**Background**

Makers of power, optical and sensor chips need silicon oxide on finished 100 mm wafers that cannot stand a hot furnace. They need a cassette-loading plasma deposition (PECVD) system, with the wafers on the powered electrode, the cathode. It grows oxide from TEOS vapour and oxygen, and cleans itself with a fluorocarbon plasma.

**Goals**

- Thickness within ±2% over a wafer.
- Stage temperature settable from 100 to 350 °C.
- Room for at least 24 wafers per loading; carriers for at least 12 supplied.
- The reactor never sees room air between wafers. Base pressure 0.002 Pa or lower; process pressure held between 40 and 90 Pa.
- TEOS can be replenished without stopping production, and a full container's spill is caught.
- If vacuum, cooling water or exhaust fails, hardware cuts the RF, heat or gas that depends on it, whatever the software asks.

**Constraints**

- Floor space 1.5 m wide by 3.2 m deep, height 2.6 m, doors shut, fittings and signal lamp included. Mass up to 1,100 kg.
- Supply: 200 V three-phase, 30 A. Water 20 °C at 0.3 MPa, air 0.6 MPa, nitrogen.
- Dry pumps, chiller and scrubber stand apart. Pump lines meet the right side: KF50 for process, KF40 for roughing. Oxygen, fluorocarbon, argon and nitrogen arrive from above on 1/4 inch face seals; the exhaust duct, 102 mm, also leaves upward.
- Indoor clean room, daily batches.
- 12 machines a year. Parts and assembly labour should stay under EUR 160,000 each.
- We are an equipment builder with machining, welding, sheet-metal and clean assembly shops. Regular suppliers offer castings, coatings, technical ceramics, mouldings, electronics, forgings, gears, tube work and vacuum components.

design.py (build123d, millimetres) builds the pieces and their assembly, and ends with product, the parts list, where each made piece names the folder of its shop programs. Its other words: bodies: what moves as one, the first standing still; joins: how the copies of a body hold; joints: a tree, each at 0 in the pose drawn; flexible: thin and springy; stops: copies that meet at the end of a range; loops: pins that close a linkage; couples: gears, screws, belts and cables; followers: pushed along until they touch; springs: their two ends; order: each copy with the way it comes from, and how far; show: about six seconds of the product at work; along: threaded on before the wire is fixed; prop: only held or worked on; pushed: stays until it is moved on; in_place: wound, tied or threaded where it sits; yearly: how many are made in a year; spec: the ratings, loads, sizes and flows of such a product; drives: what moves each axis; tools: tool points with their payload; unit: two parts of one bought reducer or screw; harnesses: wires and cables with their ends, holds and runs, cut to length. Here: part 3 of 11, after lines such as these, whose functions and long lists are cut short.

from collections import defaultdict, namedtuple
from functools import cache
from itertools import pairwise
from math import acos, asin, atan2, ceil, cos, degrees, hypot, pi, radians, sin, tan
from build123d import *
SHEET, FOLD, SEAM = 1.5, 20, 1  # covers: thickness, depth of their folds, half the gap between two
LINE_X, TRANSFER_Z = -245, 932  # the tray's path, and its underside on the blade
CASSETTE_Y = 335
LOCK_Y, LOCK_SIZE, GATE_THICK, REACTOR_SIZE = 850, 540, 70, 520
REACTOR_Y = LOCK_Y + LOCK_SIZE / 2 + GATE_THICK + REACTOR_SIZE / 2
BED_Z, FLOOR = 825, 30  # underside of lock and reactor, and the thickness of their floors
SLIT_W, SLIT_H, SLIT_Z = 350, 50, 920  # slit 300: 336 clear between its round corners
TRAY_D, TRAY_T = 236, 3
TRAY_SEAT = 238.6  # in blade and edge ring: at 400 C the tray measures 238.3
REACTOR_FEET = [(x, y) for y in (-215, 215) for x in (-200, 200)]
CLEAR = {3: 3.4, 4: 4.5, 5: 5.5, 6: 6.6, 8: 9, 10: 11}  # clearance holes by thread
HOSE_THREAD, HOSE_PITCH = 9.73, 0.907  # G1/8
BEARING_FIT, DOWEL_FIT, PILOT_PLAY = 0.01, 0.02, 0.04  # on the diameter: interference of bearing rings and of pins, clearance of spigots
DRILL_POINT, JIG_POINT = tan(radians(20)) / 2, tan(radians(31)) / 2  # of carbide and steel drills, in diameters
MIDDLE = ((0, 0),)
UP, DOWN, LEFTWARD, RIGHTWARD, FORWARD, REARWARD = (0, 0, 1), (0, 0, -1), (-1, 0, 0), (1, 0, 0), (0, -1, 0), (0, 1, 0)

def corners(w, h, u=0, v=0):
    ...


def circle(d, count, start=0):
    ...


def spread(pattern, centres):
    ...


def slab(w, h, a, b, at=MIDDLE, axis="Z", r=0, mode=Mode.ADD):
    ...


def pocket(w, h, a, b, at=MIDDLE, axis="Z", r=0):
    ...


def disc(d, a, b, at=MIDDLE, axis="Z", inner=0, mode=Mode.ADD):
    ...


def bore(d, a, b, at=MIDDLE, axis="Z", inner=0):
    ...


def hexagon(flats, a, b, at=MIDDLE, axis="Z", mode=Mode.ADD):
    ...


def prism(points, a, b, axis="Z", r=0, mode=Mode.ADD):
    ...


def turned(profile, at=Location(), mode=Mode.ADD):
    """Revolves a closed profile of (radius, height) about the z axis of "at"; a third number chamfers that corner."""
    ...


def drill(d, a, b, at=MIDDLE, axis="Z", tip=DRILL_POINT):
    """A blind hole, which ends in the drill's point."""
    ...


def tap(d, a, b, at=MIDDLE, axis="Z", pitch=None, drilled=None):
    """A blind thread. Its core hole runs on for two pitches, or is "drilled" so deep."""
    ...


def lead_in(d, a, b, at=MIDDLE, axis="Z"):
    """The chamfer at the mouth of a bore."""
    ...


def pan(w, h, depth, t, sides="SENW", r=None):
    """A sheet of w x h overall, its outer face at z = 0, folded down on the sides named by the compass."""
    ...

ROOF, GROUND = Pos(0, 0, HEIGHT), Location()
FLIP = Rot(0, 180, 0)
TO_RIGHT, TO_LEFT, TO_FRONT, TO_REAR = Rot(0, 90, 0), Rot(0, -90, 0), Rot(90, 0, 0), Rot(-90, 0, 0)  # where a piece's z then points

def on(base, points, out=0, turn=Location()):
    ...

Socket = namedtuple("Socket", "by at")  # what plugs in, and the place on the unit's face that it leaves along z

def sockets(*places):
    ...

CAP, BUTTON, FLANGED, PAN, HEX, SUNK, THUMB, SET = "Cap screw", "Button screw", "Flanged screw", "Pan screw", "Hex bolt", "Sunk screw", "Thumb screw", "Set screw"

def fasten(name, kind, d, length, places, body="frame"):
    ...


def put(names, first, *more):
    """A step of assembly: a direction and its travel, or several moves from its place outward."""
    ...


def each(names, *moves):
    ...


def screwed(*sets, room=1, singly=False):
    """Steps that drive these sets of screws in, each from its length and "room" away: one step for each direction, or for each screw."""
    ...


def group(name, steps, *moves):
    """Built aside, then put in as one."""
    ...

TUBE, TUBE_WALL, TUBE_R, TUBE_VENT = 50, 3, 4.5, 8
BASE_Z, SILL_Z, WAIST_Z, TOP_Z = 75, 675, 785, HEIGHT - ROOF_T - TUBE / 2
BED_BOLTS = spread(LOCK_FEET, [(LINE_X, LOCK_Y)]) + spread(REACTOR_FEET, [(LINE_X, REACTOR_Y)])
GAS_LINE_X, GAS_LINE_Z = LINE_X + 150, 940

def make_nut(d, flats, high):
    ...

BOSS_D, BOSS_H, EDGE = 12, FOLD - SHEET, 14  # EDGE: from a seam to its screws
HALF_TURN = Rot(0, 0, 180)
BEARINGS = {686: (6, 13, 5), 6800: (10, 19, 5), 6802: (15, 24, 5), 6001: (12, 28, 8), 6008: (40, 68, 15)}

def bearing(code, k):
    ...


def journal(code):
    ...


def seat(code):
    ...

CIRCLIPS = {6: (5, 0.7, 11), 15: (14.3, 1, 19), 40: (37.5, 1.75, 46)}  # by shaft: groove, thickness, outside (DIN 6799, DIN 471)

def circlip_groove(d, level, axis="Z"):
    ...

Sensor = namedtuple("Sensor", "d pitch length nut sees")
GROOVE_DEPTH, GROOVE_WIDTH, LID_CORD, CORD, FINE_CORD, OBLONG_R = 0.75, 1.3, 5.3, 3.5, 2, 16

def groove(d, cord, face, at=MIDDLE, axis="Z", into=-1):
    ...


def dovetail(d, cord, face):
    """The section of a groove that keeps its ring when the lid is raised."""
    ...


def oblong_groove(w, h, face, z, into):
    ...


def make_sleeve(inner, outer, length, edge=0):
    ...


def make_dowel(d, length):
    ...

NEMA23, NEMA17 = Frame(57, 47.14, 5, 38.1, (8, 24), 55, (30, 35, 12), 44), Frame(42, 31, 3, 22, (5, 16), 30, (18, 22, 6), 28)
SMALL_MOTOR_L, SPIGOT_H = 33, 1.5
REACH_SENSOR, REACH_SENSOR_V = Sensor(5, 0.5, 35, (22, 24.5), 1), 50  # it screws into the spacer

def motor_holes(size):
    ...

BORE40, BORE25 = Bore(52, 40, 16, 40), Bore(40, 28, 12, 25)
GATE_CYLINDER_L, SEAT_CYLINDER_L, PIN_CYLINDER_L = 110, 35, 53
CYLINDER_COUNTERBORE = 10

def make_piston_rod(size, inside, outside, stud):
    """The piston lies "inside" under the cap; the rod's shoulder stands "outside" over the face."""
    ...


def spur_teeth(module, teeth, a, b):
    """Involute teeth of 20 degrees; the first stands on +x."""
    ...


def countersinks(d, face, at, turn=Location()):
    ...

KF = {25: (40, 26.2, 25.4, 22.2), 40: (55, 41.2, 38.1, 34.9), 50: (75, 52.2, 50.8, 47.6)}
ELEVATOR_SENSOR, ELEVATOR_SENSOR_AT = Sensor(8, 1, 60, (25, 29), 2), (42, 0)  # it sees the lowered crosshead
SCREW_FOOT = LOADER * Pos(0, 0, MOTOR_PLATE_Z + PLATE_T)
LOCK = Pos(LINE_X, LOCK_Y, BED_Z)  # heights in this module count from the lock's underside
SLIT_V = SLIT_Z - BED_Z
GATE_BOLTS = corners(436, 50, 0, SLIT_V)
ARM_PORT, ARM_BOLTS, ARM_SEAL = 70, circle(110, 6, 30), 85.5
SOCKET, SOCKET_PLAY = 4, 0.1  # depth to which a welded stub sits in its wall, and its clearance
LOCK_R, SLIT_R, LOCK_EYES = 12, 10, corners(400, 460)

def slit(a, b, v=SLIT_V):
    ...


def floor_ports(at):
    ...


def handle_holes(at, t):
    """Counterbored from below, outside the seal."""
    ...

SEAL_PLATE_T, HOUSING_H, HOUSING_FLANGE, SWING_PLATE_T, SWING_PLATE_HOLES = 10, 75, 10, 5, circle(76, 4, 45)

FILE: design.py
HOUSING_V = -SEAL_PLATE_T - HOUSING_H
SHAFT_FOOT, TURNTABLE_V, TURNTABLE_T, TURNTABLE_HOLES = HOUSING_V - 16, 37, 10, circle(32, 4, 45)
SWING_MODULE, WHEEL_TEETH, PINION_TEETH, WHEEL_T = 1.5, 80, 20, 12
SWING_CENTRES = SWING_MODULE * (WHEEL_TEETH + PINION_TEETH) / 2
SWING_MOTOR = LOCK * Pos(-SWING_CENTRES, 0, HOUSING_V) * FLIP
REACH_MOTOR = LOCK * Pos(0, 0, SHAFT_FOOT - WHEEL_T - NEMA23.spacer)
PILOT_H, WHEEL_BORE, SWING_SEAL, REACH_SEAL = 3, 32, (40, 52, 7), (15, 24, 7)
SWING_BEARING_V, REACH_BEARING_V = (HOUSING_V, -SEAL_PLATE_T - PILOT_H - BEARINGS[6008][2]), (SHAFT_FOOT, TURNTABLE_V - 16)
SWING_CLIP_V, REACH_CLIP_V = SWING_BEARING_V[1] + BEARINGS[6008][2], (SHAFT_FOOT - CIRCLIPS[15][1], REACH_BEARING_V[1] + BEARINGS[6802][2])
SWING_SENSOR, SWING_SENSOR_AT = Sensor(5, 0.5, 30, (15.5, 18), 1), circle(100, 1, 45)  # it finds a hole in the wheel


@cache
def make_seal_plate():
    """One spigot centres it in the lock's floor; the other centres the housing, and holds its outer rings down."""
    upper, lower, foot = (ARM_PORT - PILOT_PLAY) / 2, (seat(6008) - PILOT_PLAY) / 2, -SEAL_PLATE_T - PILOT_H
    with BuildPart() as plate:
        turned([(SWING_SEAL[1] / 2, -SEAL_PLATE_T, 1), (31, -SEAL_PLATE_T), (31, foot), (lower, foot, 0.5), (lower, -SEAL_PLATE_T), (65, -SEAL_PLATE_T, 0.5), (65, 0, 0.5),
                (upper, 0), (upper, 12, 1), (21, 12), (21, -1), (SWING_SEAL[1] / 2, -1)])
        groove(ARM_SEAL, CORD, 0)
        bore(CLEAR[6], -SEAL_PLATE_T, 0, ARM_BOLTS)
    return plate.part


@cache
def make_arm_housing():
    r = seat(6008) / 2
    with BuildPart() as housing:
        turned([(r, 0, 0.5), (43, 0, 0.5), (43, HOUSING_H - HOUSING_FLANGE, 1), (65, HOUSING_H - HOUSING_FLANGE, 0.5), (65, HOUSING_H, 0.5), (r, HOUSING_H, 0.5)])
        bore(CLEAR[6], 0, HOUSING_H, ARM_BOLTS)
        tap(4, 0, 13, SWING_PLATE_HOLES)
    return housing.part


@cache
def make_bearing_spacer():
    d, outside, width = BEARINGS[6008]
    return make_sleeve(outside - 6, outside - 0.1, SWING_BEARING_V[1] - SWING_BEARING_V[0] - width, 0.5)


@cache
def make_swing_plate():
    with BuildPart() as plate:
        slab(SWING_CENTRES + 80, 90, 0, SWING_PLATE_T, [(5 - SWING_CENTRES / 2, 0)], r=16)
        bore(62, 0, SWING_PLATE_T)
        bore(NEMA23.pilot + 0.1, 0, SWING_PLATE_T, [(-SWING_CENTRES, 0)])
        bore(5, 0, SWING_PLATE_T, spread(motor_holes(NEMA23), [(-SWING_CENTRES, 0)]))
        bore(SWING_SENSOR.d, 0, SWING_PLATE_T, SWING_SENSOR_AT)
        bore(CLEAR[4], 0, SWING_PLATE_T, SWING_PLATE_HOLES)
        countersinks(4, 0, SWING_PLATE_HOLES, FLIP)
    return plate.part


@cache
def make_swing_shaft():
    top, shoulder, upper_seat = (v - SHAFT_FOOT for v in (TURNTABLE_V, HOUSING_V, REACH_BEARING_V[1]))
    r, inside, pilot = journal(6008) / 2, seat(6802) / 2, (WHEEL_BORE - PILOT_PLAY) / 2
    with BuildPart() as shaft:
        turned([(inside, -PILOT_H, 0.5), (pilot, -PILOT_H, 0.5), (pilot, 0), (40, 0, 0.5), (40, 10, 0.5), (24, 10), (24, shoulder), (r, shoulder), (r, top - 1.5), (r - 0.5, top),
                (inside, top, 0.5), (inside, upper_seat), (10.8, upper_seat), (10.8, BEARINGS[6802][2]), (inside, BEARINGS[6802][2])])
        circlip_groove(40, SWING_CLIP_V - SHAFT_FOOT)
        bore(5, 0, 10, motor_holes(NEMA23))
        tap(4, top, top - 8, TURNTABLE_HOLES)
    return shaft.part


@cache
def make_swing_wheel():
    with BuildPart() as wheel:
        spur_teeth(SWING_MODULE, WHEEL_TEETH, 0, WHEEL_T)
        bore(WHEEL_BORE, 0, WHEEL_T)
        bore(NEMA23.spigot, 0, SPIGOT_H)
        bore(6, 0, WHEEL_T, SWING_SENSOR_AT)
        bore(CLEAR[5], 0, WHEEL_T, motor_holes(NEMA23))
    return wheel.part


PINION_HUB = 10


@cache
def make_swing_pinion():
    with BuildPart() as pinion:
        spur_teeth(SWING_MODULE, PINION_TEETH, 0, WHEEL_T)
        disc(24, -PINION_HUB, 0)
        bore(NEMA23.shaft[0], -PINION_HUB, WHEEL_T)
        bore(5, 0, 12, [(0, -PINION_HUB / 2)], "X")
    return pinion.part


SWING_ROTOR = SWING_MOTOR * Rot(0, 0, 180 / PINION_TEETH)  # a gap faces the wheel
PINION = SWING_ROTOR * Pos(0, 0, HOUSING_V - SHAFT_FOOT)

# ---------------------------------------------------------------- Linkage: two parallelograms, geared together at the elbow, move the blade straight
# Each eye has a bearing at either face. At full reach the loaded blade's tip droops 5 of the 7 that it has over the edge ring. Bearings and gears run in PFPE grease.
LINK, LINK_PITCH, LINK_T, LINK_W, EYE_D, EYE_H, PLAY, ARM_HUB, PIN_SHANK = 200, 40, 12, 18, 28, 22, 1, 12, 8
FOREARM_STEP, WRIST_STEP, EYE_BEARINGS = 130, 18, (EYE_H - BEARINGS[6800][2], 0)  # beyond its step a link is LINK_T thick
HOME, BLADE_REACH, BLADE_T, BLADE_RIM = -25, 280, 3, 1.5  # HOME: the drive arm's angle from +x; BLADE_REACH: from wrist to the tray's middle
ELBOW_GEAR_T, ELBOW_TEETH, GEAR_HOLES, BLADE_HOLES = 8, 40, [(13.5, -4.5), (13.5, 4.5)], corners(22, 24, 0, 42)
ELBOW_MODULE, MESH = LINK_PITCH / ELBOW_TEETH, Rot(0, 0, 90 / ELBOW_TEETH)  # each gear stands a quarter of a pitch off its arm
ARM_V = TURNTABLE_V + TURNTABLE_T + PLAY
FOREARM_V = ARM_V + EYE_H + ELBOW_GEAR_T + PLAY
WRIST_V = FOREARM_V + LINK_T + PLAY
PIVOTS = [(0, 0), (0, -LINK_PITCH)]
ELBOW = LOCK * Pos(LINK * cos(radians(HOME)), LINK * sin(radians(HOME)))
WRIST = LOCK * Pos(0, 2 * LINK * sin(radians(HOME)))
ARMS, FOREARMS = on(LOCK, PIVOTS, ARM_V, Rot(0, 0, HOME)), on(ELBOW, PIVOTS, FOREARM_V, Rot(0, 0, 180 - HOME))
ELBOW_GEARS = [ARMS[0] * Pos(LINK, 0, EYE_H) * HALF_TURN, FOREARMS[1] * Pos(0, 0, -ELBOW_GEAR_T)]
ARM_SEATS = [ARMS[1], *on(ELBOW, PIVOTS, ARM_V), *FOREARMS, *on(WRIST, PIVOTS, WRIST_V)]  # each holds two 6800 bearings
CARRIED_TRAY = WRIST * Pos(0, BLADE_REACH, TRANSFER_Z - BED_Z)


def reach_to(distance):
    """The turn of the reach shaft that brings the tray's middle so far from the lock's."""
    return degrees(asin((distance - BLADE_REACH) / (2 * LINK))) - HOME


REACH_REACTOR, REACH_CASSETTE = reach_to(REACTOR_Y - LOCK_Y), reach_to(LOCK_Y - CASSETTE_Y)
HOME_NOTCH_DEPTH, HOME_NOTCH_EDGE = 4, -2  # the notch spans the whole reach, so the sensor sees metal only when the arm is home


@cache
def make_reach_shaft():
    shoulder, r, hub = ARM_V - SHAFT_FOOT, journal(6802) / 2, (ARM_HUB - 0.02) / 2
    with BuildPart() as shaft:
        turned([(0, -36), (6, -36, 0.5), (6, -4), (r, -4, 0.5), (r, shoulder, 0.5), (hub, shoulder), (hub, shoulder + EYE_H, 0.5), (0, shoulder + EYE_H)])
        for level in REACH_CLIP_V:
            circlip_groove(15, level - SHAFT_FOOT)
        pocket(2, 12, shoulder + 5, shoulder + EYE_H - 5, [(-6, 0)])  # for the arm's set screw
        pocket(12, 8, -6, HOME_NOTCH_DEPTH - 6, [(HOME_NOTCH_EDGE + 6, REACH_SENSOR_V - NEMA23.spacer - WHEEL_T)], "X", r=2)  # the home sensor finds its edge
    return shaft.part


@cache
def make_turntable():
    pilot = (seat(6802) - PILOT_PLAY) / 2  # it also holds the reach seal down
    with BuildPart() as table:
        turned([(8.5, -SPIGOT_H), (pilot, -SPIGOT_H, 0.3), (pilot, 0), (55, 0, 0.5), (55, TURNTABLE_T, 0.5), (8.5, TURNTABLE_T)])
        bore(PIN_SHANK, 0, TURNTABLE_T, PIVOTS[1:])
        bore(CLEAR[4], 0, TURNTABLE_T, TURNTABLE_HOLES)
        countersinks(4, TURNTABLE_T, TURNTABLE_HOLES)
    return table.part


def bearing_seats(at):
    for level in EYE_BEARINGS:
        bore(seat(6800), level, level + BEARINGS[6800][2], at)
    lead_in(seat(6800), 0, 0.3, at)
    lead_in(seat(6800), EYE_H, EYE_H - 0.3, at)
    bore(16.5, 0, EYE_H, at)


def link_blank(seats):
    slab(LINK, LINK_W, 0, EYE_H, [(LINK / 2, 0)])
    disc(EYE_D, 0, EYE_H, [(0, 0), (LINK, 0)])
    fillet([e for e in edges().filter_by(Axis.Z) if abs(abs(e.center().Y) - LINK_W / 2) < 0.01], 8)
    bearing_seats(seats)


@cache
def make_drive_arm():
    holes = [(LINK - u, v) for u, v in GEAR_HOLES]
    with BuildPart() as arm:
        link_blank([(LINK, 0)])
        bore(ARM_HUB, 0, EYE_H)
        bore(5, -EYE_D, 0, [(0, EYE_H / 2)], "X")
        bore(CLEAR[3], 0, EYE_H, holes)
        countersinks(3, 0, holes, FLIP)
    return arm.part


@cache
def make_idler_arm():
    with BuildPart() as arm:
        link_blank([(0, 0), (LINK, 0)])
    return arm.part


@cache
def make_forearm():
    with BuildPart() as arm:
        link_blank(MIDDLE)
        pocket(LINK, 2 * EYE_D, LINK_T, EYE_H, [(FOREARM_STEP + LINK / 2, 0)])  # the wrist passes over it
        bore(PIN_SHANK, 0, LINK_T, [(LINK, 0)])
        bore(CLEAR[3], 0, EYE_H, GEAR_HOLES)
        countersinks(3, EYE_H, GEAR_HOLES)
    return arm.part


@cache
def make_elbow_link():
    with BuildPart() as link:
        slab(24, LINK_PITCH + 24, 0, TURNTABLE_T, [(0, -LINK_PITCH / 2)], r=11)
        bore(PIN_SHANK, 0, TURNTABLE_T, PIVOTS)
    return link.part


@cache
def make_elbow_gear():
    with BuildPart() as gear:
        spur_teeth(ELBOW_MODULE, ELBOW_TEETH, 0, ELBOW_GEAR_T)
        bore(14, 0, ELBOW_GEAR_T)
        bore(3, 0, ELBOW_GEAR_T, [at.position for at in on(MESH.inverse(), GEAR_HOLES)])
    return gear.part


@cache
def make_arm_pin(length):
    shank, r = (PIN_SHANK + DOWEL_FIT) / 2, journal(6800) / 2
    with BuildPart() as pin:
        turned([(0, -11), (shank - 0.4, -11), (shank, -10), (shank, -PLAY), (6.25, -PLAY), (6.25, 0), (r, 0), (r, length, 0.4), (0, length)])
        tap(5, length, length - 7.5)
    return pin.part


@cache
def make_pivot_pin():
    return make_arm_pin(EYE_H)


@cache
def make_elbow_pin():
    return make_arm_pin(FOREARM_V - ARM_V + EYE_H)


@cache
def make_elbow_spacer():
    return make_sleeve(10.1, 12.5, FOREARM_V - ARM_V - EYE_H)


@cache
def make_wrist():
    with BuildPart() as wrist:
        slab(36, 120, 0, EYE_H, [(0, 4)], r=10)
        pocket(40, 60, LINK_T, EYE_H, [(0, WRIST_STEP + 30)])  # the blade's seat
        bearing_seats(PIVOTS)
        bore(4, 0, LINK_T, BLADE_HOLES)
    return wrist.part


@cache
def make_blade():
    tip, top = BLADE_REACH + TRAY_D / 2 + 4, BLADE_T + BLADE_RIM
    with BuildPart() as blade:
        prism([(-22, 20), (22, 20), (50, 150), (50, tip), (-50, tip), (-50, 150)], 0, top, r=6)
        pocket(24, 120, 0, top, [(0, tip)], r=11)  # clears the far lift pin
        lead_in(TRAY_SEAT, top, BLADE_T, [(0, BLADE_REACH)])  # the sloping rim takes a tray that lies 2.8 off along the blade
        bore(CLEAR[4], 0, top, BLADE_HOLES)
        countersinks(4, top, BLADE_HOLES)
    return blade.part


SWING_STEPPER, REACH_STEPPER = "NEMA 23 stepper motor with encoder, 24 V 2.8 A, 0.9 N m", "NEMA 23 stepper motor with encoder and 7.2:1 gearhead, 24 V 2 A, 3 N m"
fasten("arm housing", CAP, 6, 30, on(LOCK, ARM_BOLTS, -SEAL_PLATE_T - HOUSING_FLANGE, FLIP))
fasten("swing plate", SUNK, 4, 16, on(LOCK, SWING_PLATE_HOLES, HOUSING_V - SWING_PLATE_T, FLIP))
fasten("swing motor", CAP, 5, 16, on(SWING_MOTOR, motor_holes(NEMA23), -5, FLIP))
fasten("pinion", SET, 5, 8, [PINION * Pos(NEMA23.shaft[0] / 2 - 0.5 + 8, 0, -PINION_HUB / 2) * TO_RIGHT], "swing pinion")
fasten("reach motor", CAP, 5, 80, on(REACH_MOTOR, motor_holes(NEMA23), -5, FLIP), "turntable")
fasten("turntable", SUNK, 4, 16, on(LOCK, TURNTABLE_HOLES, TURNTABLE_V + TURNTABLE_T), "turntable")
fasten("drive arm", SET, 5, 8, [ARMS[0] * Pos(-13, 0, EYE_H / 2) * TO_LEFT], "drive arm")
fasten("lower gear", SUNK, 3, 30, on(ELBOW_GEARS[0], GEAR_HOLES, -EYE_H, FLIP), "drive arm")
fasten("upper gear", SUNK, 3, 30, on(FOREARMS[1], GEAR_HOLES, EYE_H), "geared forearm")
for body, seats in ("turntable", ARM_SEATS[:1]), ("elbow", ARM_SEATS[3:5]), ("free forearm", ARM_SEATS[5:6]), ("geared forearm", ARM_SEATS[6:]):
    fasten(f"{body} pins", FLANGED, 5, 6, [at * Pos(0, 0, EYE_H) for at in seats], body)
fasten("blade", SUNK, 4, 16, on(WRIST, BLADE_HOLES, WRIST_V + LINK_T + BLADE_T + BLADE_RIM), "hand")


def seated(link, *seats):
    """Steps that press the bearing pairs of these seats into a link."""
    return [put(link, UP), *[put(bearing(6800, 2 * n + k), side, 20) for n in seats for k, side in enumerate((UP, DOWN), 1)]]


HOME_SENSORS = {"elevator": (ELEVATOR_SENSOR, SCREW_FOOT * Pos(*ELEVATOR_SENSOR_AT, ELEVATOR_SENSOR.nut[1])),
                "swing": (SWING_SENSOR, LOCK * Pos(*SWING_SENSOR_AT[0], HOUSING_V - SWING_SENSOR.nut[0]) * FLIP),
                "reach": (REACH_SENSOR, REACH_MOTOR * Pos(REACH_SENSOR.nut[0] - NEMA23.side / 2, 0, REACH_SENSOR_V) * TO_RIGHT)}

# ================================================================ Slit valves
# A short cylinder rocks the yoke, which lifts the gate off its seat; then a long one draws the gate down. Both gates seat rearward, so air in front presses them shut.
# The cylinder's 620 N squeezes the soft seal by 13%, and 1 bar by 20%. The reactor is vented through the lock, so no gate is loaded from behind.
GATES = {name: Pos(LINE_X, LOCK_Y + side * (LOCK_SIZE + GATE_THICK) / 2, SLIT_Z) for name, side in (("outer", -1), ("inner", 1))}  # heights count from the slit's middle
GATE_STROKE, GATE_LIFT, SEAT_STROKE = 70, 3.5, 5  # what is left of the seat stroke takes up the play and the stem's spring
GATE_BODY_W, GATE_FLANGE, GATE_TOP, GATE_ROOM, GATE_ROOM_R, GATE_ROOF = 416, (462, 12), 55, (396, 40), 12.5, (402, 46, 10)
BONNET_V, BONNET_T, BONNET_SCREWS = -115, 15, [(x, y) for x in (-180, -85, 85, 180) for y in (-30.5, 30.5)]
FACE_SEAL, GATE_SEAL, BONNET_SEAL = (SLIT_W + 16, SLIT_H + 16), (SLIT_W + 12, SLIT_H + 12), (GATE_ROOM[0] + 9, GATE_ROOM[1] + 9)
GATE_PLATE, GATE_SCREWS, SEAT_Y = (372, 74, 14), [(0, -18), (0, 12)], GATE_ROOM[1] / 2
SEAL_FOOT, SEAL_BEAD = 0.8, (2.6, 3.3)  # the gate's seal: thickness of its foot, width and height of its bead
STEM_D, STEM_FOOT, GATE_BELLOWS = 28, -342, (36, 52, 55)
BONNET_FOOT = BONNET_V - BONNET_T
COLLAR_V, TRUNNION_V = BONNET_FOOT - GATE_BELLOWS[2], -158
TRUNNION_D, TRUNNION_L, TRUNNION_SEAT, TRUNNION_THREAD = 10, 16, 9.5, (8, 13)
YOKE, YOKE_FOOT, BUSH_V, BUSH_L, BUSH_D, YOKE_WEB = (110, 60), -432, -338, 52, 34, 70
HANGER_T, HANGER_BACK, HANGER_H, T_SLOT, T_SLOT_W, T_NECK = 6, 49, 220, (21, 26), 18, 10
SEAT_CYLINDER = Pos(0, HANGER_BACK, 2 * TRUNNION_V) * TO_FRONT * HALF_TURN


def at_gates(place=Location()):
    return [gate * place for gate in GATES.values()]


@cache
def make_gate_housing():
    half = GATE_THICK / 2
    with BuildPart() as housing:
        slab(GATE_FLANGE[0], GATE_THICK, BONNET_V, GATE_TOP)
        pocket(60, GATE_THICK - 2 * GATE_FLANGE[1], BONNET_V, GATE_TOP, [(side * (GATE_BODY_W / 2 + 30), 0) for side in (-1, 1)])
        pocket(*GATE_ROOM, BONNET_V, GATE_TOP, r=GATE_ROOM_R)
        pocket(*GATE_ROOF[:2], GATE_TOP - GATE_ROOF[2], GATE_TOP, r=GATE_ROOM_R)
        slit(-half, half, 0)
        oblong_groove(*FACE_SEAL, half, 0, -1)
        oblong_groove(*FACE_SEAL, -half, 0, 1)
        bore(CLEAR[8], -half, half, spread(GATE_BOLTS, [(0, -SLIT_V)]), "Y")
        tap(4, BONNET_V, BONNET_V + 12, BONNET_SCREWS)
    return housing.part


@cache
def make_gate_roof():
    w, d, t = GATE_ROOF
    with BuildPart() as roof:
        slab(w - 0.3, d - 0.3, 0, t, r=GATE_ROOM_R)
    return roof.part


@cache
def make_gate_bonnet():
    width = GROOVE_WIDTH * CORD
    with BuildPart() as bonnet:
        slab(GATE_BODY_W, GATE_THICK, -BONNET_T, 0, r=3)
        with BuildSketch():
            RectangleRounded(BONNET_SEAL[0] + width, BONNET_SEAL[1] + width, OBLONG_R + width / 2)
            RectangleRounded(BONNET_SEAL[0] - width, BONNET_SEAL[1] - width, OBLONG_R - width / 2, mode=Mode.SUBTRACT)
        extrude(amount=-GROOVE_DEPTH * CORD, mode=Mode.SUBTRACT)
        bore(STEM_D + 6, -BONNET_T, 0)
        bore(CLEAR[4], -BONNET_T, 0, BONNET_SCREWS)
    return bonnet.part


@cache
def make_gate_plate():
    w, h, t = GATE_PLATE
    with BuildPart() as plate:
        slab(w, h, -t, 0, axis="Y", r=20)
        oblong_groove(*GATE_SEAL, 0, 0, -1)
        tap(6, -t, 9.5 - t, GATE_SCREWS, "Y")
    return plate.part


@cache
def make_gate_seal():
    """Its foot fills the groove's width and is bonded to the floor; the bead has room to spread."""
    with BuildPart() as seal:
        for width, high in (GROOVE_WIDTH * CORD - 0.05, SEAL_FOOT), SEAL_BEAD:
            with BuildSketch():
                RectangleRounded(GATE_SEAL[0] + width, GATE_SEAL[1] + width, OBLONG_R + width / 2)
                RectangleRounded(GATE_SEAL[0] - width, GATE_SEAL[1] - width, OBLONG_R - width / 2, mode=Mode.SUBTRACT)
            extrude(amount=high)
        fillet(seal.edges().group_by(Axis.Z)[-1], 1.2)
    return seal.part


@cache
def make_gate_stem():
    flat, r, collar = SEAT_Y - GATE_PLATE[2], (STEM_D - 0.05) / 2, GATE_BELLOWS[1] / 2 + 1
    with BuildPart() as stem:
        turned([(0, STEM_FOOT), (r, STEM_FOOT, 1), (r, COLLAR_V - 8), (collar, COLLAR_V - 8, 0.5), (collar, COLLAR_V), (r, COLLAR_V), (r, 25, 1), (0, 25)])
        pocket(STEM_D, 20, -GATE_PLATE[1] / 2, 25, [(0, flat + 10)])
        bore(CLEAR[6], -STEM_D, flat, GATE_SCREWS, "Y")
        bore(11, -STEM_D, -flat, GATE_SCREWS, "Y")
        tap(10, STEM_FOOT, STEM_FOOT + 14)
    return stem.part


@cache
def make_gate_bellows():
    return make_sleeve(*GATE_BELLOWS)  # edge-welded diaphragms


@cache
def make_gate_hanger():
    """A channel under the bonnet; its origin is the middle of its back."""
    middle = BONNET_FOOT - HANGER_H / 2
    with BuildPart() as hanger:
        pan(YOKE[0] + 0.4 + 2 * HANGER_T, HANGER_H, HANGER_BACK + 25, HANGER_T, "EW", 1.5 * HANGER_T)
        bore(20, -HANGER_T, 0, [(0, 2 * TRUNNION_V - middle)])
        bore(5, -HANGER_T, 0, corners(BORE40.holes, BORE40.holes, 0, 2 * TRUNNION_V - middle))
        bore(TRUNNION_D, -YOKE[0], YOKE[0], [(TRUNNION_V - middle, -HANGER_BACK)], "X")
    return hanger.part


@cache
def make_gate_yoke():
    bush, top = BUSH_V - YOKE_FOOT, TRUNNION_V + 16 - YOKE_FOOT
    with BuildPart() as yoke:
        slab(YOKE[0], top, -YOKE[1] / 2, YOKE[1] / 2, [(0, top / 2)], "Y", r=6)
        pocket(64, 200, -YOKE[1], YOKE[1], [(0, bush + YOKE_WEB + 100)], "Y", r=11)
        pocket(64, bush - 12, -YOKE[1], YOKE[1], [(0, bush / 2 + 6)], "Y", r=9)
        bore(BUSH_D, bush, bush + BUSH_L)
        bore(STEM_D + 2, bush, bush + YOKE_WEB)
        bore(BUSH_D + 2, 0, 12)  # the boring bar passes
        bore(5, 0, 12, corners(BORE40.holes, BORE40.holes))
        bore(TRUNNION_THREAD[0], -YOKE[0], YOKE[0], [(0, TRUNNION_V - YOKE_FOOT)], "X")
        for side in (-1, 1):
            bore(TRUNNION_D, *sorted((side * (YOKE[0] / 2 - TRUNNION_SEAT), side * YOKE[0])), [(0, TRUNNION_V - YOKE_FOOT)], "X")
        pocket(T_SLOT_W, T_SLOT[1] - T_SLOT[0], bush, bush + YOKE_WEB, [(0, sum(T_SLOT) / 2)])
        pocket(T_NECK, 10, bush, bush + YOKE_WEB, [(0, YOKE[1] / 2)])
    return yoke.part

@cache
def make_trunnion():
    """A shoulder screw, tight in the yoke and free in the hanger."""
    (d, thread), r = TRUNNION_THREAD, (TRUNNION_D - 0.04) / 2
    with BuildPart() as screw:
        turned([(0, -thread), (d / 2, -thread, 0.8), (d / 2, 0), (r, 0), (r, TRUNNION_L), (8, TRUNNION_L), (8, TRUNNION_L + 7, 0.6), (0, TRUNNION_L + 7)])
        hexagon(5, TRUNNION_L + 3, TRUNNION_L + 7, mode=Mode.SUBTRACT)
    return screw.part


@cache
def make_stem_bush():
    return make_sleeve(STEM_D, BUSH_D + 0.04, BUSH_L, 0.8)


@cache
def make_seat_rod():
    head = HANGER_BACK - sum(T_SLOT) / 2
    with BuildPart() as rod:
        add(make_piston_rod(BORE40, SEAT_STROKE - GATE_LIFT, head - 10.5, 8))
        disc(15, head - 2.3, head + 2.3)
    return rod.part


GATE_CYLINDER = "compact air cylinder 40 x 70 with end lock and reed switches, 0.5 MPa"
SEAT_CYLINDER_NAME = "compact air cylinder 40 x 5 with floating head, pilot check valve and reed switches, 0.5 MPa"
for name, gate in GATES.items():
    fasten(f"{name} gate", HEX, 8, 30, [gate * Pos(x, GATE_THICK / 2 - GATE_FLANGE[1], v - SLIT_V) * TO_FRONT for x, v in GATE_BOLTS])
    fasten(f"{name} bonnet", CAP, 4, 25, on(gate, BONNET_SCREWS, BONNET_FOOT, FLIP))
    fasten(f"{name} plate", CAP, 6, 20, on(gate * TO_FRONT, GATE_SCREWS, SEAT_Y - GATE_PLATE[2]), f"{name} gate")
    fasten(f"{name} gate cylinder", CAP, 5, 110, on(gate, corners(BORE40.holes, BORE40.holes), YOKE_FOOT - GATE_CYLINDER_L + CYLINDER_COUNTERBORE, FLIP), f"{name} yoke")
    fasten(f"{name} seat cylinder", CAP, 5, 30, on(gate * SEAT_CYLINDER, corners(BORE40.holes, BORE40.holes), CYLINDER_COUNTERBORE - SEAT_CYLINDER_L, FLIP))
fasten("inner gate to lock", HEX, 8, 30, [GATES["inner"] * Pos(x, GATE_FLANGE[1] - GATE_THICK / 2, v - SLIT_V) * TO_REAR for x, v in GATE_BOLTS])


def bonnet_steps(name, k):
    """The bonnet with gate and cylinders goes into the housing as one."""
    return [*group(f"{name} bonnet", [
        put(f"Gate bonnet-{k}", UP), put(f"Gate bellows-{k}", DOWN), put(f"Gate stem-{k}", DOWN, 250), put(f"Gate hanger-{k}", REARWARD),
        put([f"Seat cylinder-{k}", f"Seat rod-{k}"], REARWARD), *screwed(f"{name} seat cylinder"),
        *group(f"{name} yoke", [put(f"Gate yoke-{k}", UP), put(f"Stem bush-{k}", DOWN, 200)], DOWN, 250),
        put(f"Trunnion-{2 * k - 1}", LEFTWARD), put(f"Trunnion-{2 * k}", RIGHTWARD), put([f"Gate cylinder-{k}", f"Gate rod-{k}"], DOWN),
        put(f"Bonnet seal-{k}", UP, 200), *each([f"Gate plate-{k}", f"Gate seal-{k}"], REARWARD), *screwed(f"{name} gate cylinder", f"{name} plate")], DOWN, 220),
        *screwed(f"{name} bonnet", room=160)]


# ================================================================ Reactor
REACTOR = Pos(LINE_X, REACTOR_Y, BED_Z)  # heights in this module count from the reactor's underside
WALL_OUT = REACTOR_SIZE / 2
REACTOR_H, REACTOR_BORE, REACTOR_SEAL, REACTOR_R, LID_T = 170, 450, 472.3, 8, 30
STAGE_D, STAGE_V, STAGE_PLATE_T, STAGE_BASE_T, STAGE_STEM_D, DARK_SPACE, ELECTRODE_GAP = 270, 93, 15, 10, 90, 2.5, 25
STAGE_FOOT, WELL_BORE = STAGE_V - STAGE_PLATE_T - STAGE_BASE_T, STAGE_STEM_D + 2 * DARK_SPACE
WELL_BOLTS, WELL_SEAL, WELL_PILOT, SHIELD_SCREWS = circle(136, 6), 108.5, 100, circle(113, 3, 30)
LIFT_PINS, PIN_STROKE, LIFT_AT, LIFT_BOLTS, LIFT_PILOT = circle(170, 3, 90), 20, (-165, 0), circle(64, 4, 45), 20
PIN_TOP, PIN_HOLE = STAGE_V - 2, 7  # the holes move 0.6 outward at 400 C
EDGE_RING_PLAY = 1.8  # on the diameter: room for the stage to grow to 400 C inside a ring that is still cold
TRAY_LIFT = BED_Z + PIN_TOP + PIN_STROKE - TRANSFER_Z
TURBO_PORT, EXHAUST_PORT, VIEW_PORT, ROUGH_PORT, GAUGE_PORTS = (-50, 87), (130, 75), (-20, 108), (95, -165), [(-90, 80), (30, 80)]
ISO100, ISO100_BOLTS = (165, 102, 12), circle(145, 8, 22.5)  # ISO-F100: outside, recess, thickness
VIEW_D, VIEW_SCREWS, VIEW_SEAL, VIEW_ROOM = 32, circle(70, 3, 45), 42, 6.2
LINER_KEY, LINER_NOTCH = [(0, 198)], (10.4, 18, 3)  # a screw's head keeps the liner's slot before the slit
GAS_RISER, GAS_V, GAS_BORE, GAS_SEAL, INLET_SCREWS = (GAS_LINE_X - LINE_X, 225), GAS_LINE_Z - BED_Z, 5, 12, [(-15, 0), (15, 0)]
LID_AXIS, HINGE_X, HINGE_W, HINGE_SCREW_V, HINGE_SEAT = (WALL_OUT + 20, REACTOR_H + LID_T / 2), 210, 30, (-60, -35), -3
STRUT_FOOT, STRUT_HEAD, STRUT_X, LID_OPEN = (240, 145), (90, LID_AXIS[1]), WALL_OUT + 11, 70
LID_SWITCH_AT, LID_SWITCH_HOLES = (-200, REACTOR_H), [(0, -10), (0, -26)]


@cache
def make_reactor_body():
    inlet = [(GAS_RISER[0], GAS_V)]
    with BuildPart() as body:
        slab(REACTOR_SIZE, REACTOR_SIZE, 0, REACTOR_H, r=REACTOR_R)
        bore(REACTOR_BORE, FLOOR, REACTOR_H)
        turned(dovetail(REACTOR_SEAL, LID_CORD, REACTOR_H), mode=Mode.SUBTRACT)
        # Front: the slit
        slit(-WALL_OUT, 0)
        tap(8, -WALL_OUT, 20 - WALL_OUT, GATE_BOLTS, "Y")
        # Floor: stem, pin lift, roughing port, feet
        bore(WELL_BORE, 0, FLOOR)
        bore(WELL_PILOT, 0, PILOT_H + 0.2)
        bore(WELL_PILOT, FLOOR - PILOT_H - 0.2, FLOOR)
        tap(6, 0, 14, WELL_BOLTS)
        tap(5, FLOOR, FLOOR - 12, SHIELD_SCREWS)
        bore(14, 0, FLOOR, [LIFT_AT])
        bore(LIFT_PILOT, 0, PILOT_H + 0.2, [LIFT_AT])
        tap(5, 0, 14, spread(LIFT_BOLTS, [LIFT_AT]))
        floor_ports([ROUGH_PORT])
        tap(6, FLOOR, FLOOR - 14, LINER_KEY)
        tap(10, 0, 18, REACTOR_FEET)
        # Right: turbo and process exhaust
        bore(ISO100[1], 0, WALL_OUT, [TURBO_PORT], "X")
        tap(8, WALL_OUT, WALL_OUT - 17, spread(ISO100_BOLTS, [TURBO_PORT]), "X")
        bore(KF[50][3], 0, WALL_OUT, [EXHAUST_PORT], "X")
        bore(KF[50][2] + SOCKET_PLAY, WALL_OUT - SOCKET, WALL_OUT, [EXHAUST_PORT], "X")
        # Left: lid switch, viewport
        tap(3, -WALL_OUT, 8 - WALL_OUT, spread(LID_SWITCH_HOLES, [LID_SWITCH_AT]), "X")
        bore(VIEW_D, -WALL_OUT, 0, [VIEW_PORT], "X")
        groove(VIEW_SEAL, FINE_CORD, -WALL_OUT, [VIEW_PORT], "X", 1)
        tap(4, -WALL_OUT, 15 - WALL_OUT, spread(VIEW_SCREWS, [VIEW_PORT]), "X")
        # Rear: gauges, gas inlet, hinges
        bore(KF[25][3], 0, WALL_OUT, GAUGE_PORTS, "Y")
        bore(KF[25][2] + SOCKET_PLAY, WALL_OUT - SOCKET, WALL_OUT, GAUGE_PORTS, "Y")
        drill(GAS_BORE, WALL_OUT, GAS_RISER[1], inlet, "Y")
        drill(GAS_BORE + 1, REACTOR_H, GAS_V - 4, [GAS_RISER])
        groove(GAS_SEAL, FINE_CORD, REACTOR_H, [GAS_RISER])
        groove(GAS_SEAL, FINE_CORD, WALL_OUT, inlet, "Y")
        tap(4, WALL_OUT, WALL_OUT - 15, spread(INLET_SCREWS, inlet), "Y")
        tap(8, WALL_OUT, WALL_OUT - 16, [(x, LID_AXIS[1] + v) for x in (-HINGE_X, HINGE_X) for v in HINGE_SCREW_V], "Y")
        stud_holes(STRUT_FOOT)
        tap(10, REACTOR_H, REACTOR_H - 20, REACTOR_FEET)  # for eye bolts
    return body.part


def stud_holes(at):
    for side in (-1, 1):
        tap(6, side * WALL_OUT, side * (WALL_OUT - 14), [at], "X")


LINER_BORE, LINER_D, LINER_SLOT = 392, 400, (TRAY_D + 24, 36, (0, TRANSFER_Z - BED_Z - FLOOR))
PUMPING_D, PUMPING_HOLES, PUMPING_V = 16, 24, 20


@cache
def make_liner():
    """With the wall it forms a ring channel, which draws through 24 holes and the slot."""
    inside, outside, rim, h = LINER_BORE / 2, LINER_D / 2, REACTOR_BORE / 2 - 0.5, REACTOR_H - FLOOR - 1
    with BuildPart() as liner:
        turned([(inside, 0), (outside, 0), (outside, h - 6), (rim, h - 6), (rim, h), (inside, h)])
        pocket(*LINER_SLOT[:2], -WALL_OUT, 0, LINER_SLOT[2:], "Y", r=SLIT_R)
        pocket(*LINER_NOTCH[:2], 0, WALL_OUT, axis="Y", r=LINER_NOTCH[2])
        bore(VIEW_D, -WALL_OUT, 0, spread([VIEW_PORT], [(0, -FLOOR)]), "X")
        with PolarLocations(inside + 2, PUMPING_HOLES):
            with Locations((0, 0, PUMPING_V)):
                Cylinder(PUMPING_D / 2, 12, rotation=(0, 90, 0), mode=Mode.SUBTRACT)
    return liner.part


VIEWPORT = REACTOR * Pos(-WALL_OUT, *VIEW_PORT) * TO_LEFT


@cache
def make_viewport_ring():
    with BuildPart() as ring:
        turned([(27.7, 0, 0.5), (42, 0, 0.5), (42, 12, 1), (18, 12, 1), (18, VIEW_ROOM), (27.7, VIEW_ROOM)])
        groove(VIEW_SEAL, FINE_CORD, VIEW_ROOM, into=1)  # a second ring cushions the glass
        bore(CLEAR[4], 0, 12, VIEW_SCREWS)
    return ring.part


LID_SWITCH = REACTOR * Plane((-WALL_OUT, *LID_SWITCH_AT), x_dir=FORWARD, z_dir=LEFTWARD).location


@cache
def make_lid_switch():
    with BuildPart() as switch:  # its head looks at the edge of the shut lid
        slab(18, 34, 0, 10, [(0, -17)], r=2)
        slab(18, 26, 1, 10, [(0, 7)], r=2)
        bore(CLEAR[3], 0, 10, LID_SWITCH_HOLES)
        bore(6.5, 7, 10, LID_SWITCH_HOLES)
    return switch.part


fasten("lid switch", BUTTON, 3, 12, on(LID_SWITCH, LID_SWITCH_HOLES, 7))
fasten("reactor feet", CAP, 10, 80, on(GROUND, BED_BOLTS[4:], WAIST_Z - TUBE / 2, FLIP))
fasten("liner key", CAP, 6, 12, on(REACTOR, LINER_KEY, FLOOR))
fasten("viewport", CAP, 4, 25, on(VIEWPORT, VIEW_SCREWS, 12))

# ---------------------------------------------------------------- Cathode: the heated stage stands on alumina at the foot of a water-cooled well
WELL_H, WELL_FLANGE, WELL_FLOOR, INSULATOR_T, WASHER_T, STRAP_T, SPIGOT_D, STEM_SEAL = 100, 20, 26, 15, 12, 2, 36, 73.5
SEAL_RECESS = (STEM_SEAL + 1.15 * CORD, GROOVE_DEPTH * CORD)  # the air within presses each stem seal against the wall of its recess
STEM_V = WELL_FLOOR + INSULATOR_T - WELL_H
INSULATOR_R = (SPIGOT_D / 2 + 0.2, 27.8, WELL_BORE / 2 - 0.3)
STRAP_V = -WELL_H - WASHER_T - STRAP_T
SPIGOT_THREAD = (STRAP_V - STEM_V + 1, STRAP_V - STEM_V - 18)
HEATER_RINGS, HEATER_T, HEATER_TAIL, MATCHER_SCREWS = (110, 224), 8, 235, corners(40, 96)
SPIGOT_PITCH, WELL_SIDE, WATER_RUN = 1.5, 108, 38  # three drillings, so far off the axis, lead the water round the seals
WATER_V = WELL_FLOOR / 2 - WELL_H
WELL_WATER = [(-WATER_RUN, WATER_V), (WATER_RUN, WATER_V)]
WELL_FITTINGS = [REACTOR * Pos(x, WELL_SIDE / 2, v) * TO_REAR for x, v in WELL_WATER]


def heater_track(width, mode):
    for d in HEATER_RINGS:
        disc(d + width, 0, HEATER_T, inner=d - width, mode=mode)
    slab(HEATER_RINGS[1] / 2 + 6, width, 0, HEATER_T, [(HEATER_RINGS[1] / 4 - 2, 0)], r=3.5, mode=mode)


@cache
def make_stage_plate():
    with BuildPart() as plate:
        disc(STAGE_D, 0, STAGE_PLATE_T - 2)
        disc(TRAY_SEAT - EDGE_RING_PLAY, 0, STAGE_PLATE_T)  # centres the edge ring
        heater_track(HEATER_T + 0.2, Mode.SUBTRACT)
        bore(PIN_HOLE, 0, STAGE_PLATE_T, LIFT_PINS)
    return plate.part


@cache
def make_stage_heater():
    with BuildPart() as heater:
        heater_track(HEATER_T, Mode.ADD)
        disc(7, -HEATER_TAIL, 0)
    return heater.part


@cache
def make_stage_base():
    with BuildPart() as base:
        disc(STAGE_D, 0, STAGE_BASE_T, inner=20)
        disc(STAGE_STEM_D - 4.1, -SPIGOT_H, 0, inner=20)  # centres the stem
        bore(PIN_HOLE, 0, STAGE_BASE_T, LIFT_PINS)
    return base.part


@cache
def make_stage_stem():
    r, top, end = STAGE_STEM_D / 2, STAGE_FOOT - STEM_V, SPIGOT_THREAD[1]
    with BuildPart() as stem:  # its thin wall keeps the heat from the seals
        turned([(10, end), (SPIGOT_D / 2, end, 1.2), (SPIGOT_D / 2, 0), (r, 0, 1), (r, top), (r - 2, top), (r - 2, 12, 2), (10, 12)])
        bore(SEAL_RECESS[0], 0, SEAL_RECESS[1], inner=SPIGOT_D + 2)
    return stem.part


@cache
def make_stem_well():
    pilot, floor = (WELL_PILOT - PILOT_PLAY) / 2, WELL_FLOOR - WELL_H
    with BuildPart() as well:
        turned([(WELL_BORE / 2, floor), (WELL_SIDE / 2 - 1, floor), (WELL_SIDE / 2 - 1, -WELL_FLANGE), (74, -WELL_FLANGE), (74, 0, 0.5),
                (pilot, 0), (pilot, PILOT_H, 0.5), (WELL_BORE / 2, PILOT_H)])
        slab(WELL_SIDE, WELL_SIDE, -WELL_H, floor, r=10)
        bore(56, -WELL_H, floor)
        bore(SEAL_RECESS[0], floor - SEAL_RECESS[1], floor)
        groove(WELL_SEAL, CORD, 0)
        bore(CLEAR[6], -WELL_FLANGE, 0, WELL_BOLTS)
        tap(4, -WELL_H, 8 - WELL_H, MATCHER_SCREWS)
        for axis, places, past in ("Y", WELL_WATER, 6), ("X", WELL_WATER[:1], 0):
            tap(HOSE_THREAD, WELL_SIDE / 2, WELL_SIDE / 2 - 9, places, axis, HOSE_PITCH, WELL_SIDE / 2 + WATER_RUN + past)
    return well.part


@cache
def make_port_plug():
    with BuildPart() as plug:
        turned([(0, -7), (HOSE_THREAD / 2, -7), (HOSE_THREAD / 2, 0), (7, 0), (7, 3, 0.5), (0, 3)])
        hexagon(5, -2, 3, mode=Mode.SUBTRACT)
    return plug.part


@cache
def make_stem_insulator():
    inside, neck, outside = INSULATOR_R
    with BuildPart() as insulator:
        turned([(inside, 1 - WELL_FLOOR, 0.5), (neck, 1 - WELL_FLOOR, 1), (neck, 0), (outside, 0, 1), (outside, INSULATOR_T, 1), (inside, INSULATOR_T, 1)])
    return insulator.part


@cache
def make_insulating_washer():
    return make_sleeve(SPIGOT_D + 0.4, 80, WASHER_T, 0.5)


@cache
def make_stem_nut():
    return make_nut(SPIGOT_D, 50, 12)


@cache
def make_shield():
    r, floor, top = STAGE_D / 2 + DARK_SPACE, STAGE_FOOT - DARK_SPACE - FLOOR, STAGE_V - 2 - FLOOR
    with BuildPart() as shield:
        turned([(WELL_BORE / 2, 0), (65, 0), (65, floor - 4), (r + 4, floor - 4), (r + 4, top), (r, top), (r, floor), (WELL_BORE / 2, floor)])
        disc(WELL_PILOT - 0.2, -PILOT_H, 0, inner=WELL_BORE)  # it keeps the dark space even
        bore(PIN_HOLE, 0, floor, LIFT_PINS)
        bore(CLEAR[5], 0, floor, SHIELD_SCREWS)
        bore(10, 20, floor, SHIELD_SCREWS)
    return shield.part


EDGE_RING_H, EDGE_RING_LAND, EDGE_RING_LEAD = 6, 2, 3.6  # low enough for the loaded blade to pass over it


@cache
def make_edge_ring():
    """Its cone leads in a tray that comes down 4 off the stage's middle."""
    r = TRAY_SEAT / 2
    with BuildPart() as ring:
        turned([(r, 0, 0.5), (STAGE_D / 2, 0, 0.5), (STAGE_D / 2, EDGE_RING_H, 0.5), (r + EDGE_RING_LEAD, EDGE_RING_H), (r, EDGE_RING_LAND)])
    return ring.part


fasten("well", CAP, 6, 30, on(REACTOR, WELL_BOLTS, -WELL_FLANGE, FLIP))
fasten("shield", CAP, 5, 30, on(REACTOR, SHIELD_SCREWS, FLOOR + 20))

# ---------------------------------------------------------------- Pin lift
LIFT = REACTOR * Pos(*LIFT_AT)
LIFT_RING_V, LIFT_RING_T, LIFT_FLANGE_T, LIFT_BELLOWS, LIFT_SEAL, CAGE_H = 32, 8, 10, (16, 30, 60), 28.5, 93
LIFT_COLLAR_V, LIFT_CYLINDER_V = -LIFT_FLANGE_T - LIFT_BELLOWS[2], -LIFT_FLANGE_T - CAGE_H
LIFT_TAIL_V, LIFT_PIN_D, LIFT_FLANGE_D, CAGE_BORE = LIFT_COLLAR_V - 18, 5, 78, 36


@cache
def make_lift_ring():
    with BuildPart() as ring:
        disc(192, 0, LIFT_RING_T)
        slab(100, 24, 0, LIFT_RING_T, [(LIFT_AT[0] + 38, 0)], r=11)
        fillet(ring.edges().filter_by(Axis.Z).filter_by_position(Axis.X, -100, -90), 8)
        bore(144, 0, LIFT_RING_T)
        bore(LIFT_PIN_D, 1.5, LIFT_RING_T, LIFT_PINS)
        bore(CLEAR[6], 0, LIFT_RING_T, [LIFT_AT])
    return ring.part


@cache
def make_lift_pin():
    return make_dowel(LIFT_PIN_D - 0.1, PIN_TOP - LIFT_RING_V - 1.5)


@cache
def make_lift_rod():
    """Its collar runs greased in the cage, and takes the overhung ring's moment off the cylinder."""
    tail, top, collar = LIFT_TAIL_V - LIFT_COLLAR_V, LIFT_RING_V - LIFT_COLLAR_V, (CAGE_BORE - 0.1) / 2
    with BuildPart() as rod:
        turned([(0, tail), (8, tail, 0.5), (8, -6), (collar, -6, 0.5), (collar, 0, 0.5), (6, 0), (6, top, 0.5), (0, top)])
        tap(6, tail, tail + 12)
        tap(6, top, top - 14)
    return rod.part


@cache
def make_lift_flange():
    pilot = (LIFT_PILOT - PILOT_PLAY) / 2
    with BuildPart() as flange:
        turned([(7, -LIFT_FLANGE_T), (LIFT_FLANGE_D / 2, -LIFT_FLANGE_T, 0.5), (LIFT_FLANGE_D / 2, 0, 0.5), (pilot, 0), (pilot, PILOT_H, 0.5), (7, PILOT_H)])
        groove(LIFT_SEAL, CORD, 0)
        bore(CLEAR[5], -LIFT_FLANGE_T, 0, LIFT_BOLTS)
    return flange.part


@cache
def make_lift_bellows():
    return make_sleeve(*LIFT_BELLOWS)  # edge-welded diaphragms


PIN_DRIVE = LIFT * Pos(0, 0, LIFT_CYLINDER_V) * Rot(0, 0, 90)  # its air ports look rearward


@cache
def make_lift_cage():
    with BuildPart() as cage:
        turned([(8, 0), (26, 0, 0.5), (26, CAGE_H - 8), (LIFT_FLANGE_D / 2, CAGE_H - 8, 0.5), (LIFT_FLANGE_D / 2, CAGE_H, 0.5), (CAGE_BORE / 2, CAGE_H, 1), (CAGE_BORE / 2, 13), (8, 13)])
        bore(CLEAR[5], CAGE_H - 8, CAGE_H, LIFT_BOLTS)
        tap(5, 0, 8.5, corners(BORE25.holes, BORE25.holes))
        bore(18, -30, 30, [(0, 24)], "Y")  # for the spanner
    return cage.part


PIN_CYLINDER = "compact air cylinder 25 x 20, non-rotating rod, with reed switches, 0.5 MPa"
PIN_ROD_OUT = LIFT_TAIL_V - LIFT_CYLINDER_V
fasten("lift", CAP, 5, 30, on(LIFT, LIFT_BOLTS, -LIFT_FLANGE_T - 8, FLIP))
fasten("pin cylinder", CAP, 5, 50, on(LIFT, corners(BORE25.holes, BORE25.holes), LIFT_CYLINDER_V - PIN_CYLINDER_L + CYLINDER_COUNTERBORE, FLIP))
fasten("lift ring", CAP, 6, 20, [LIFT * Pos(0, 0, LIFT_RING_V + LIFT_RING_T)], "pins")

# ---------------------------------------------------------------- Lid and showerhead: the earthed upper electrode
LID = REACTOR * Pos(0, 0, REACTOR_H)
SHOWER_H, SHOWER_SCREWS = REACTOR_H - STAGE_V - TRAY_T - ELECTRODE_GAP, circle(312, 6, 30)
SHOWER_HOLES = [(0, 0), *(p for ring in range(1, 10) for p in circle(27 * ring, 6 * ring))]  # about half the electrode gap apart
BAFFLE_D, BAFFLE_T, BAFFLE_V, BAFFLE_SCREWS = 281, 3, -13, circle(270, 3, 90)
TONGUE, TONGUE_END, TONGUE_RELIEF, LID_PIN_D = HINGE_X - HINGE_W / 2 - 0.2, LID_AXIS[0] + 15, 12, 12
LID_PIN_L, LID_PIN_IN, HINGE_SLOT, LID_FLOAT = 32, 20, 13, 1.2  # the lid floats on its slack seal until the vacuum draws it down
LID_HEATER_SCREWS, GUARD_SCREWS, LID_HANDLES = circle(260, 3, 30), corners(340, 340), [(-240, -165), (240, -165)]
LID_PLUGS = [LID * Pos(GAS_RISER[0], TONGUE_END, LID_T / 2) * TO_FRONT, LID * Pos(WALL_OUT, 0, LID_T / 2) * TO_LEFT]


@cache
def make_reactor_lid():
    middle = LID_T / 2
    with BuildPart() as lid:
        slab(REACTOR_SIZE, REACTOR_SIZE, 0, LID_T, r=REACTOR_R)
        slab(2 * TONGUE, LID_T, 0, TONGUE_END, [(0, middle)], "Y")
        for side in (-1, 1):
            bore(TONGUE_RELIEF, 0, LID_T, [(side * (TONGUE + TONGUE_RELIEF / 2), WALL_OUT)])
            drill(LID_PIN_D - DOWEL_FIT, side * TONGUE, side * (TONGUE - LID_PIN_IN - 2), [(LID_AXIS[0], middle)], "X", JIG_POINT)
        # Gas: up from the wall, through two gun-drilled holes, down in the middle
        drill(GAS_BORE + 1, 0, middle + 6, [GAS_RISER, (0, 0)], tip=JIG_POINT)
        drill(GAS_BORE, TONGUE_END, -4, [(GAS_RISER[0], middle)], "Y")
        drill(GAS_BORE, WALL_OUT, 0, [(0, middle)], "X")
        tap(5, 0, 12, SHOWER_SCREWS)
        tap(5, LID_T, LID_T - 12, LID_HEATER_SCREWS + GUARD_SCREWS)
        stud_holes((STRUT_HEAD[0], middle))
        handle_holes(LID_HANDLES, LID_T)
    return lid.part


SHOWER_FLANGE = 6


@cache
def make_showerhead():
    ledge = BAFFLE_D / 2 + 0.5
    with BuildPart() as head:
        turned([(0, -SHOWER_H), (145, -SHOWER_H, 4), (145, -SHOWER_FLANGE), (166, -SHOWER_FLANGE), (166, 0), (ledge, 0), (ledge, BAFFLE_V), (128, BAFFLE_V), (128, 6 - SHOWER_H), (0, 6 - SHOWER_H)])
        bore(CLEAR[5], -SHOWER_FLANGE, 0, SHOWER_SCREWS)
        tap(4, BAFFLE_V, BAFFLE_V - 9, BAFFLE_SCREWS)
        bore(1, -SHOWER_H, 0, SHOWER_HOLES)
    return head.part


@cache
def make_baffle():
    with BuildPart() as baffle:  # blank in the middle, where the gas comes down
        disc(BAFFLE_D, 0, BAFFLE_T)
        bore(CLEAR[4], 0, BAFFLE_T, BAFFLE_SCREWS)
        bore(3, 0, BAFFLE_T, [p for ring in range(1, 5) for p in circle(58 * ring, 6 * ring)])
    return baffle.part


LID_TERMINAL, LID_TERMINAL_Y = (44, 22, 44), 120  # it stands through the guard
LID_SOCKETS = [Socket("lead", Pos(x, LID_TERMINAL_Y + LID_TERMINAL[1] / 2, 35) * TO_REAR) for x in (11, -11)]  # element, thermocouples


@cache
def make_lid_heater():
    with BuildPart() as heater:
        disc(300, 0, 6, inner=60)
        slab(*LID_TERMINAL[:2], 6, LID_TERMINAL[2], [(0, LID_TERMINAL_Y)], r=2)
        sockets(*LID_SOCKETS)
        bore(CLEAR[5], 0, 6, LID_HEATER_SCREWS)
    return heater.part


@cache
def make_lid_guard():
    with BuildPart() as guard:
        pan(380, 380, FOLD - 2, SHEET)
        bore(CLEAR[5], -SHEET, 0, GUARD_SCREWS)
        pocket(LID_TERMINAL[0] + 4, LID_TERMINAL[1] + 12, -SHEET, 0, [(0, LID_TERMINAL_Y)], r=4)
    return guard.part


@cache
def make_guard_spacer():
    return make_sleeve(CLEAR[5], BOSS_D, BOSS_H)


@cache
def make_lid_plug():
    with BuildPart() as plug:
        disc(GAS_BORE, 0, 8)
    return plug.part
